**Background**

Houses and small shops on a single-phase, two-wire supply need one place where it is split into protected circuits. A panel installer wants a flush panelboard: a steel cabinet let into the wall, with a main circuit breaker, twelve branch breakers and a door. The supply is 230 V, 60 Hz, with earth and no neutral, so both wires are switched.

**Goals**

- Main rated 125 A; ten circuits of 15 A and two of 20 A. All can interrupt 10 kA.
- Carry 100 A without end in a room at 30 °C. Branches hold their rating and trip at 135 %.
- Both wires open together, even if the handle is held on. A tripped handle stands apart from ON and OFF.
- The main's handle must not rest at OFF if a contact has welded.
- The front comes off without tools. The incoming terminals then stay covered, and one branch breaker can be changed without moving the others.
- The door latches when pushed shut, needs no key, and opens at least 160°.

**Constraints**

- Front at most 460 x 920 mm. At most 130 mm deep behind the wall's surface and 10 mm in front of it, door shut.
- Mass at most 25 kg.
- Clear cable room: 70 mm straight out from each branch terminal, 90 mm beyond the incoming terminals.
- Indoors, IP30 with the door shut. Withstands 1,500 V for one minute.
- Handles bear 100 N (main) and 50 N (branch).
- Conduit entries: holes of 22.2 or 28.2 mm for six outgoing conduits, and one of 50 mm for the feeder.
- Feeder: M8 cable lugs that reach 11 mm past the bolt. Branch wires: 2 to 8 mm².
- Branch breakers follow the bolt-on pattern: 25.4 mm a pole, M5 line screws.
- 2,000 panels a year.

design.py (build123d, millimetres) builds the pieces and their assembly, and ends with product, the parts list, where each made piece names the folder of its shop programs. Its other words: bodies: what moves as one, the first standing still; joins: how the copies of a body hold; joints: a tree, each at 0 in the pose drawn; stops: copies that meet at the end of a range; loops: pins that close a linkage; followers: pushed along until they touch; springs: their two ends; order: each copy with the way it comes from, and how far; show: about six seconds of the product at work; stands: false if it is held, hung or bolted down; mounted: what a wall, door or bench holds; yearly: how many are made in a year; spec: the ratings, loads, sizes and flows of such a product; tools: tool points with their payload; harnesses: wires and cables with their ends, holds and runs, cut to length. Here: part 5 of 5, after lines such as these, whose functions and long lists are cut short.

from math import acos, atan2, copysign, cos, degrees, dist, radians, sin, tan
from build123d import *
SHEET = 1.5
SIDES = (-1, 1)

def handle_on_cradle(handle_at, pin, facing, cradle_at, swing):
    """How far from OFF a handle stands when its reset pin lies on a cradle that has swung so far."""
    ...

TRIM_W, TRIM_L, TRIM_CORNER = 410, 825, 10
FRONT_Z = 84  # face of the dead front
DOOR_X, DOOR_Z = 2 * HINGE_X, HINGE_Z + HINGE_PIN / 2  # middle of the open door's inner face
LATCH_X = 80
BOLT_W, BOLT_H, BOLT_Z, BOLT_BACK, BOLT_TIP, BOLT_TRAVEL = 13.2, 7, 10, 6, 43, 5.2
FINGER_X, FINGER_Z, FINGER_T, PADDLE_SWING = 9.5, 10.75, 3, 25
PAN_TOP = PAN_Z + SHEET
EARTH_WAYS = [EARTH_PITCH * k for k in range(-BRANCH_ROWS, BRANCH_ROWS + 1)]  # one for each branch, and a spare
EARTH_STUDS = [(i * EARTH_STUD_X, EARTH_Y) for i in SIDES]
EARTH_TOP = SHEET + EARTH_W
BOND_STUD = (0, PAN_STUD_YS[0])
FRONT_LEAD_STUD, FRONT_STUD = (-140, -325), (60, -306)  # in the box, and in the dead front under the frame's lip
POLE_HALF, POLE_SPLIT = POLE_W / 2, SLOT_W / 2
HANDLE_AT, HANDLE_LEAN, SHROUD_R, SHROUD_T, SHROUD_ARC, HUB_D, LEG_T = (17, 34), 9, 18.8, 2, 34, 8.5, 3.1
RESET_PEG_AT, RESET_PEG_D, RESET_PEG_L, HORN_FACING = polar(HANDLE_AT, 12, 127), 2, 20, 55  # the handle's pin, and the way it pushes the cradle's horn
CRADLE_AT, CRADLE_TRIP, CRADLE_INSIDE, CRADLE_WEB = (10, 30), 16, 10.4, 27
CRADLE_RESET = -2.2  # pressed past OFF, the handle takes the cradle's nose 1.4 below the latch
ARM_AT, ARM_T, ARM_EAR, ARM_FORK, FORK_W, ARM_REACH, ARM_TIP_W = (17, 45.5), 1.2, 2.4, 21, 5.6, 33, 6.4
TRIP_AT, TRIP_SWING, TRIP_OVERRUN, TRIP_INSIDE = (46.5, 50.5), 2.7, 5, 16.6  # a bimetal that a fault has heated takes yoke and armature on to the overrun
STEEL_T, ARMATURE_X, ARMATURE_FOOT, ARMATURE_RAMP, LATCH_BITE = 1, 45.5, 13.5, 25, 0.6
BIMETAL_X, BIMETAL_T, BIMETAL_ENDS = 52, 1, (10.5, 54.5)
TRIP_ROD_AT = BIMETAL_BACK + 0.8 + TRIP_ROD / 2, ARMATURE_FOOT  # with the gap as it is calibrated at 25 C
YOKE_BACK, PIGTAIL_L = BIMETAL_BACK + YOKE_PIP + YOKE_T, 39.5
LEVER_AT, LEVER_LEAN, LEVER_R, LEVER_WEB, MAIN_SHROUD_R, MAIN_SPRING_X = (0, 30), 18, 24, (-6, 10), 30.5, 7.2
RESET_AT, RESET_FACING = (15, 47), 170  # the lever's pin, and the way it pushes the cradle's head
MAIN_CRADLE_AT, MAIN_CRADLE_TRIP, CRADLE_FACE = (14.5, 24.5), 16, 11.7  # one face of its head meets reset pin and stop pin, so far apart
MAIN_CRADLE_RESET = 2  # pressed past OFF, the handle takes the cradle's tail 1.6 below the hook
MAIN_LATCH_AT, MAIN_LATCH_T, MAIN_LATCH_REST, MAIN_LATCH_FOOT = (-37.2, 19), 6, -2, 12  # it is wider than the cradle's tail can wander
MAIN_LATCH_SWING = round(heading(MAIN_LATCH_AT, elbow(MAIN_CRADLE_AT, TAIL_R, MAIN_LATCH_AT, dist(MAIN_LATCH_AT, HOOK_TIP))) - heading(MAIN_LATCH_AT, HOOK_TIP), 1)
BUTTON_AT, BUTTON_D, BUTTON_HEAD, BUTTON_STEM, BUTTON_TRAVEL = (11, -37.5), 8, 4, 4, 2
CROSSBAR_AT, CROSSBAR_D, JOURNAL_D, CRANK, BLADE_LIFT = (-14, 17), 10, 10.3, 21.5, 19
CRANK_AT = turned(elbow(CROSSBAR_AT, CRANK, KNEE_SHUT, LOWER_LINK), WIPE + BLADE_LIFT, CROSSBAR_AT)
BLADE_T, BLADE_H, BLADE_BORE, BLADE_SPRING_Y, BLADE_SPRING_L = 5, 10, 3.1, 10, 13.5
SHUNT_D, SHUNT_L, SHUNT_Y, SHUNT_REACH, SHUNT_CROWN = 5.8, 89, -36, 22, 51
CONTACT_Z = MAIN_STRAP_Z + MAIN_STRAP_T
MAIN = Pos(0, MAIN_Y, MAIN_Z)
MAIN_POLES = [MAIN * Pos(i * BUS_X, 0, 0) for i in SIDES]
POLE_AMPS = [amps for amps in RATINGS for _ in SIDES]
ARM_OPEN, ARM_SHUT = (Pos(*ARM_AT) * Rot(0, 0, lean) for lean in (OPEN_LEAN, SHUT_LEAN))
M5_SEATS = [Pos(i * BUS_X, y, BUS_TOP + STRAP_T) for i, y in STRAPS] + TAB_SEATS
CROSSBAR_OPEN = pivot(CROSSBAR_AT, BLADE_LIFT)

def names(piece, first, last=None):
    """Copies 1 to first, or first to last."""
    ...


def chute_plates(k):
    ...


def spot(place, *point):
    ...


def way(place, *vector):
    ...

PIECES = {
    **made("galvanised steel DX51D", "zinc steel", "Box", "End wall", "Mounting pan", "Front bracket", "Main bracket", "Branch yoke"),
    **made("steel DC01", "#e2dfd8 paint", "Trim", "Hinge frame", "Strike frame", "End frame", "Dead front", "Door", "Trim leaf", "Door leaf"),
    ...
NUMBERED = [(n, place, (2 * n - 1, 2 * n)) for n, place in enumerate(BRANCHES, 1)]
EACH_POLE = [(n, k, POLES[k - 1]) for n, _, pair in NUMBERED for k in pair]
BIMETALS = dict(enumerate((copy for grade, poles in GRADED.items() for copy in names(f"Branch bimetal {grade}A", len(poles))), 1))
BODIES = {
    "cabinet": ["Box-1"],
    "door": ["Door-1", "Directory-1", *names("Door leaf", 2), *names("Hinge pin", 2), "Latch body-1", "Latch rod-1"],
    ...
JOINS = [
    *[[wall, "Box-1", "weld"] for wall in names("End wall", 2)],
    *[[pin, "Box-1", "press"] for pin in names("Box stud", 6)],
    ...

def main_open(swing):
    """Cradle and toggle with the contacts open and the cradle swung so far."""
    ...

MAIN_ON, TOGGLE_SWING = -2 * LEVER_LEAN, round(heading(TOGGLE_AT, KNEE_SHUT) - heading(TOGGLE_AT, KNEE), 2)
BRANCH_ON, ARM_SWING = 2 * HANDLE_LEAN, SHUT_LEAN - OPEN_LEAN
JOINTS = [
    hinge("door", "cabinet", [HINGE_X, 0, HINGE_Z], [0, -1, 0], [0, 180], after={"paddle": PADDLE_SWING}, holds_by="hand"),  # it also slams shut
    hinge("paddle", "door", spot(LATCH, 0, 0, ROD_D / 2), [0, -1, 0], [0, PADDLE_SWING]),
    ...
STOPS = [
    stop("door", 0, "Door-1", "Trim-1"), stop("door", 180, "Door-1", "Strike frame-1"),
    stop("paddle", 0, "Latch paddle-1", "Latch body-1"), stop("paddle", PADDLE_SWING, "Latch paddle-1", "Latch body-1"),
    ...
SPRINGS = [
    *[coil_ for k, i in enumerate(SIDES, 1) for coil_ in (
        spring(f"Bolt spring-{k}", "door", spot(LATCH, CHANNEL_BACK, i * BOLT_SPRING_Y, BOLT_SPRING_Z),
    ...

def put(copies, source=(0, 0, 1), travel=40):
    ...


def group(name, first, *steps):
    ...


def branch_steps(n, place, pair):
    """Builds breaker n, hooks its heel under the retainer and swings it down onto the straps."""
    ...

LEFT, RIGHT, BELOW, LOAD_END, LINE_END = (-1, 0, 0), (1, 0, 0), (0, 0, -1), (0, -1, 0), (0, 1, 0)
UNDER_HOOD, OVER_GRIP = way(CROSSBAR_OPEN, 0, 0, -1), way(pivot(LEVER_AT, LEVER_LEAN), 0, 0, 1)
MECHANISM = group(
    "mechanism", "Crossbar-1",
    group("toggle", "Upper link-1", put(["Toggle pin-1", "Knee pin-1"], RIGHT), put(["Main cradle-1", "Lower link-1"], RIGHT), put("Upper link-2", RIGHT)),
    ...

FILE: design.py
# Arm, shunts and heater are welded into one unit on the bench. The arms are pinned into the crossbar, and all goes into the base together.
MAIN_BREAKER = group(
    "main", "Main base-1", put(names("Terminal nut", 4)),
    *[step for k in (1, 2) for step in (
        group(f"arm {k}", f"Main arm-{k}", put(f"Main moving contact-{k}", UNDER_HOOD)),
        group(f"heater {k}", f"Main heater-{k}", put(f"Main yoke-{k}", BELOW), put(f"Main bimetal-{k}", LINE_END),
              put(names("Armature spring", 2 * k - 1, 2 * k), LINE_END), put(f"Main armature-{k}", LINE_END), put(f"Armature pin-{k}", RIGHT)),
        group(f"inlet {k}", f"Main terminal-{k}", put(f"Main fixed contact-{k}"), put(f"Arc runner-{k}")), put(f"@inlet {k}"))],
    MECHANISM, put(["@mechanism", "@heater 1", "@heater 2"], travel=60), put(names("Terminal fixing screw", 4) + names("Frame screw", 2), BELOW),
    group("trip unit", "Trip bar-1", put(names("Calibration nut", 4), LOAD_END), put(names("Calibration screw", 4), LINE_END),
          put(names("Calibration lock nut", 4), LINE_END)),
    put("@trip unit", travel=70), put("Reset spring-1"),
    *[step for k in (1, 2) for step in (
        group(f"chute {k}", f"Arc cheek-{2 * k - 1}", put([*chute_plates(k), f"Arc baffle-{k}"], RIGHT), put(f"Arc cheek-{2 * k}", RIGHT)),
        put(f"@chute {k}", travel=80))],
    group("lid", "Main cover-1", put("Button spring-1"), put("Trip button-1"), {"put": ["Button clip-1"], "path": [[-8, 0, 0], [0, 0, -40]]}),
    put("@lid", OVER_GRIP, 70), put(names("Cover screw", 4), travel=60), put(names("Calibration cover", 2)), put(names("Calibration cover screw", 4)))

INTERIOR = group(
    "interior", "Mounting pan-1", put("Short stud-5", BELOW),
    *[step for k in range(1, 5) for step in (group(f"post {k}", f"Front bracket-{k}", put(f"Short stud-{k}", BELOW, 80)), put(f"@post {k}", travel=80))],
    group("saddle", "Main bracket-1", put(names("Clinch nut", 5, 6), BELOW)),
    put(["Bus barrier-1", "@saddle", *names("Retainer", 2)], travel=90), put(names("Bus support", 3), travel=90), put(names("Pan screw", 30), travel=100),
    *[group(f"bar {k}", bar, put(f"Link stud-{k}", BELOW)) for k, bar in enumerate(("Left bus bar-1", "Right bus bar-1"), 1)],
    put(["@bar 1", "@bar 2"], travel=90), put(names("Branch strap", 12), travel=90),
    put(names("Bus washer", 12), travel=90), put(names("Bus screw", 12) + names("Strap screw", 12), travel=90),
    put("Main barrier-1", travel=90), MAIN_BREAKER, put("@main", travel=90), put(names("Main fixing screw", 2), travel=90),
    put(names("Main link", 2), travel=90), put(names("Terminal washer", 4) + names("Stud washer", 8, 9), travel=90),
    put(names("Terminal bolt", 4) + names("Stud nut", 8, 9), travel=90),
    put("Terminal shield-1", travel=90), put(names("Shield screw", 2), travel=90),
    *[step for breaker in NUMBERED for step in branch_steps(*breaker)],
    put(names("Bus washer", 13, len(M5_SEATS)), travel=70), put(names("Bus screw", 13, len(M5_SEATS)), travel=70))

FRONT = group(
    "front", "Trim-1", put(["Hinge frame-1", "Strike frame-1"], BELOW), put(names("End frame", 2), BELOW),
    group("hung door", "Door-1", *[step for k in (1, 2) for step in (
        group(f"hinge {k}", f"Door leaf-{k}", put(f"Trim leaf-{k}", BELOW), put(f"Hinge pin-{k}", LINE_END, 55)),
        put(f"@hinge {k}", LEFT))]),
    {"put": ["@hung door"], "path": [[-25, 0, 0], [0, 0, 40]]},
    put("Latch body-1", BELOW), put(names("Bolt spring", 2), RIGHT, 70), put("Latch bolt-1", RIGHT, 50), put("Latch paddle-1", BELOW),
    {"put": ["Latch rod-1"], "path": [[0, -45, 0], [0, 0, 30]]}, put("Directory-1"),
    group("shield", "Dead front-1", put(names("Clinch nut", 4), BELOW), put("Short stud-7"),
          put("Stud washer-11", BELOW), put("Stud nut-11", BELOW)),  # these come off again for the earth lead as the front is hung
    put("@shield", BELOW), put(names("Trim screw", 4), travel=60))

ORDER = [
    {"put": ["Box-1"]}, put("End wall-1", LOAD_END), put("End wall-2", LINE_END), put([*names("Box stud", 6), "Short stud-6"], BELOW),
    put(["Earth bar-1", *names("Levelling nut", 4)], travel=130), put(names("Earth terminal screw", len(EARTH_WAYS)), travel=130),
    INTERIOR, put("@interior", travel=130), *[put([*names(piece, 7), f"{piece}-10"], travel=130) for piece in ("Stud washer", "Stud nut")],
    FRONT, put("@front", travel=60), put(names("Wing nut", 4), travel=60),
]


# ---------------------------------------------------------------- wiring and show

BONDING_JUMPER = {
    "name": "Bonding jumper", "after": "@interior",
    "ends": {"bar": {"on": "Box stud-6", "by": "ring M6", "at": [*EARTH_STUDS[1], EARTH_TOP], "out": [-0.6, 0.8, 0], "row": [0, 0, 1]},
             "pan": {"on": "Short stud-5", "by": "ring M6", "at": [*BOND_STUD, PAN_TOP], "out": [0.6, -0.8, 0], "row": [0, 0, 1]}},
    "runs": [["bar", 95, "pan"]],
    "wires": [["PE", "bar.1", "pan.1", "16 mm2 green-yellow"]]}

# It is long enough to be undone with the front lifted off its studs. Trim and door are bonded by the trim screws and the hinges.
FRONT_LEAD = {
    "name": "Front earth lead", "after": "@interior",
    "ends": {"box": {"on": "Short stud-6", "by": "ring M6", "at": [*FRONT_LEAD_STUD, SHEET], "out": [1, 0, 0], "row": [0, 0, 1]},
             "front": {"on": "Short stud-7", "by": "ring M6", "at": [*FRONT_STUD, FRONT_Z - SHEET], "out": [1, 0, 0], "row": [0, 0, -1]}},
    "runs": [["box", 310, [FRONT_STUD[0], FRONT_LEAD_STUD[1] - 15, FRONT_Z / 2], "front"]],
    "wires": [["PE", "box.1", "front.1", "6 mm2 flex green-yellow"]]}


def shunt(k, pole, side):
    """One of the two flexible leads that loop from the main's arm k over the crossbar to its load terminal."""
    x = side * (BLADE_T + SHUNT_D) / 2
    return {
        "name": f"Main shunt {k} {'left' if side < 0 else 'right'}", "after": f"Main bimetal-{k}",
        "ends": {"arm": {"on": f"Main arm-{k}", "by": "weld", "at": spot(pole * CROSSBAR_OPEN, x, SHUNT_REACH, 3), "out": way(CROSSBAR_OPEN, 0, 0, 1)},
                 "heater": {"on": f"Main heater-{k}", "by": "weld", "at": spot(pole, x, SHUNT_Y, CONTACT_Z), "out": [0, 0, 1]}},
        "runs": [["arm", SHUNT_L, spot(pole, x, CROSSBAR_AT[0], SHUNT_CROWN), "heater"]],
        "wires": [[f"L{k}", "arm.1", "heater.1", "16 mm2 PTFE flex orange", 62.5]]}


def pigtail(k, place):
    """The flexible lead from the contact arm of pole k to the free end of its bimetal. Its slack bows across the pole."""
    arm = place * ARM_OPEN
    return {
        "name": f"Pigtail {k}", "after": f"Branch yoke-{k}",
        "ends": {"arm": {"on": f"Contact arm-{k}", "by": "weld", "at": spot(arm, ARM_T / 2, 6 - ARM_REACH, -1.5), "out": way(arm, 1, -0.4, 0.6)},
                 "bimetal": {"on": BIMETALS[k], "by": "weld", "at": spot(place, BIMETAL_X, BIMETAL_ENDS[0] + 2, -4), "out": way(place, -1, 0, 0.6)}},
        "runs": [["arm", PIGTAIL_L, spot(place, 38, 15, 6), "bimetal"]],
        "wires": [[f"Pole {k}", "arm.1", "bimetal.1", "2.5 mm2 PTFE flex orange", POLE_AMPS[k - 1]]]}


def move(seconds, joints):
    return {"move": joints, "seconds": seconds}


def all_branches(handle, arm):
    """The handles of both columns go over, and the arms snap after them."""
    return [move(0.4, {f"handle {n}": handle for n, _, _ in NUMBERED}), move(0.1, {f"contact {k}": arm for _, k, _ in EACH_POLE})]


def branch_trip(n, pair):
    """Breaker n trips, its handle falls to the middle, and it is reset."""
    resetting = [{f"handle {n}": handle_on_cradle(HANDLE_AT, RESET_PEG_AT, HORN_FACING, CRADLE_AT, swing), **{f"cradle {k}": swing for k in pair}}
                 for swing in (CRADLE_TRIP, CRADLE_TRIP / 2, 0, CRADLE_RESET)]
    return [move(0.1, {f"trip {pair[0]}": TRIP_SWING}),
            move(0.1, {**{f"cradle {k}": CRADLE_TRIP for k in pair}, **{f"contact {k}": 0 for k in pair}}),
            *[move(0.1, joints) for joints in resetting],
            move(0.1, {f"trip {pair[0]}": 0}), move(0.1, resetting[2])]


def main_trip():
    """The button trips the main and is let go. The handle falls to the middle, and resets it."""
    resetting = [{"main handle": handle_on_cradle(LEVER_AT, RESET_AT, RESET_FACING, MAIN_CRADLE_AT, swing), **main_open(swing)}
                 for swing in (-MAIN_CRADLE_TRIP, -MAIN_CRADLE_TRIP / 2, 0, MAIN_CRADLE_RESET)]
    return [move(0.1, {"trip button": BUTTON_TRAVEL}), move(0.1, {"main latch": MAIN_LATCH_SWING}), move(0.1, main_open(-MAIN_CRADLE_TRIP)),
            move(0.1, {"trip button": 0}), *[move(0.2, joints) for joints in resetting],
            move(0.1, {"main latch": MAIN_LATCH_REST}), move(0.1, {**resetting[2], "main latch": 0})]


product = {
    "name": "Flush circuit breaker panelboard, 125 A main, 12 two-pole branches",
    "yearly": 2000,
    "pieces": PIECES,
    "bodies": BODIES,
    "joins": JOINS,
    "joints": JOINTS,
    "stops": STOPS,
    "loops": [{"between": ["lower link", "crossbar"], "at": spot(MAIN, 0, *CRANK_AT), "axis": [1, 0, 0]},
              *[{"between": [f"trip {k}" for k in pair], "at": spot(place, *TRIP_ROD_AT, POLE_HALF - (TRIP_INSIDE + STEEL_T) / 2), "axis": way(place, 0, 0, 1)}
                for _, place, pair in NUMBERED]],
    "followers": [{"joint": "bolt", "between": ["Latch bolt-1", "Latch paddle-1"], "toward": -1},
                  {"joint": "trip bar", "between": ["Trip bar-1", "Trip button-1", "Main latch-1"], "toward": 1},
                  *[{"joint": f"main arm {k}", "between": [f"Main moving contact-{k}", f"Main fixed contact-{k}"], "toward": -1} for k in (1, 2)]],
    "springs": SPRINGS,
    # Supply: a two-wire feeder, 230 V 60 Hz 125 A, which the installer bolts to the main's upper terminals.
    # Each line: terminal, contacts, arm, two shunts, heater, link, bus bar, six straps; then in each of twelve branch poles
    # (15 or 20 A) line terminal, contacts, arm, pigtail, bimetal, load terminal and lug. There is no control supply.
    "harnesses": [BONDING_JUMPER, FRONT_LEAD, *[shunt(k, pole, side) for k, pole in enumerate(MAIN_POLES, 1) for side in SIDES],
                  *[pigtail(k, place) for _, k, place in EACH_POLE]],
    "order": ORDER,
    "show": [
        move(0.4, {"main handle": MAIN_ON}), move(0.1, {"main toggle": TOGGLE_SWING, "main cradle": 0}),
        *all_branches(BRANCH_ON, ARM_SWING),
        *[step for door in (180, 0) for step in (move(0.2, {"paddle": PADDLE_SWING}), move(1.3, {"door": door}), move(0.2, {"paddle": 0}))],
        *branch_trip(1, (1, 2)),
        *all_branches(0, 0),
        *main_trip(),
    ],
    "stands": False,
    "mounted": ["Box-1"],
    # Breaking capacity, losses, temperatures and trip currents are design values, which a type test has yet to prove
    "spec": {"volts": 230, "amps": 125, "hz": 60, "ka": 10, "watts_lost": 60, "cooling": "AN", "ip": "IP30", "grams": 22000,
             "hot": {heater: 105 for heater in names("Main heater", 2)},
             "size": [TRIM_L, TRIM_W / 2 + DOOR_X + LATCH_X + BOLT_TIP, None],
             "mates": [["Main terminal-1", "lug M8"], ["Main terminal-2", "lug M8"], ["Box stud-5", "stud M6"]],
             "loads": [{"joint": "main handle", "newtons": 100}, {"joint": "handle 1", "newtons": 50}],
             "swap": {"pull": [0, 0, 1], "grip": "Pole base-1", "release": "two line screws", "live": False, "tools": True}},
}
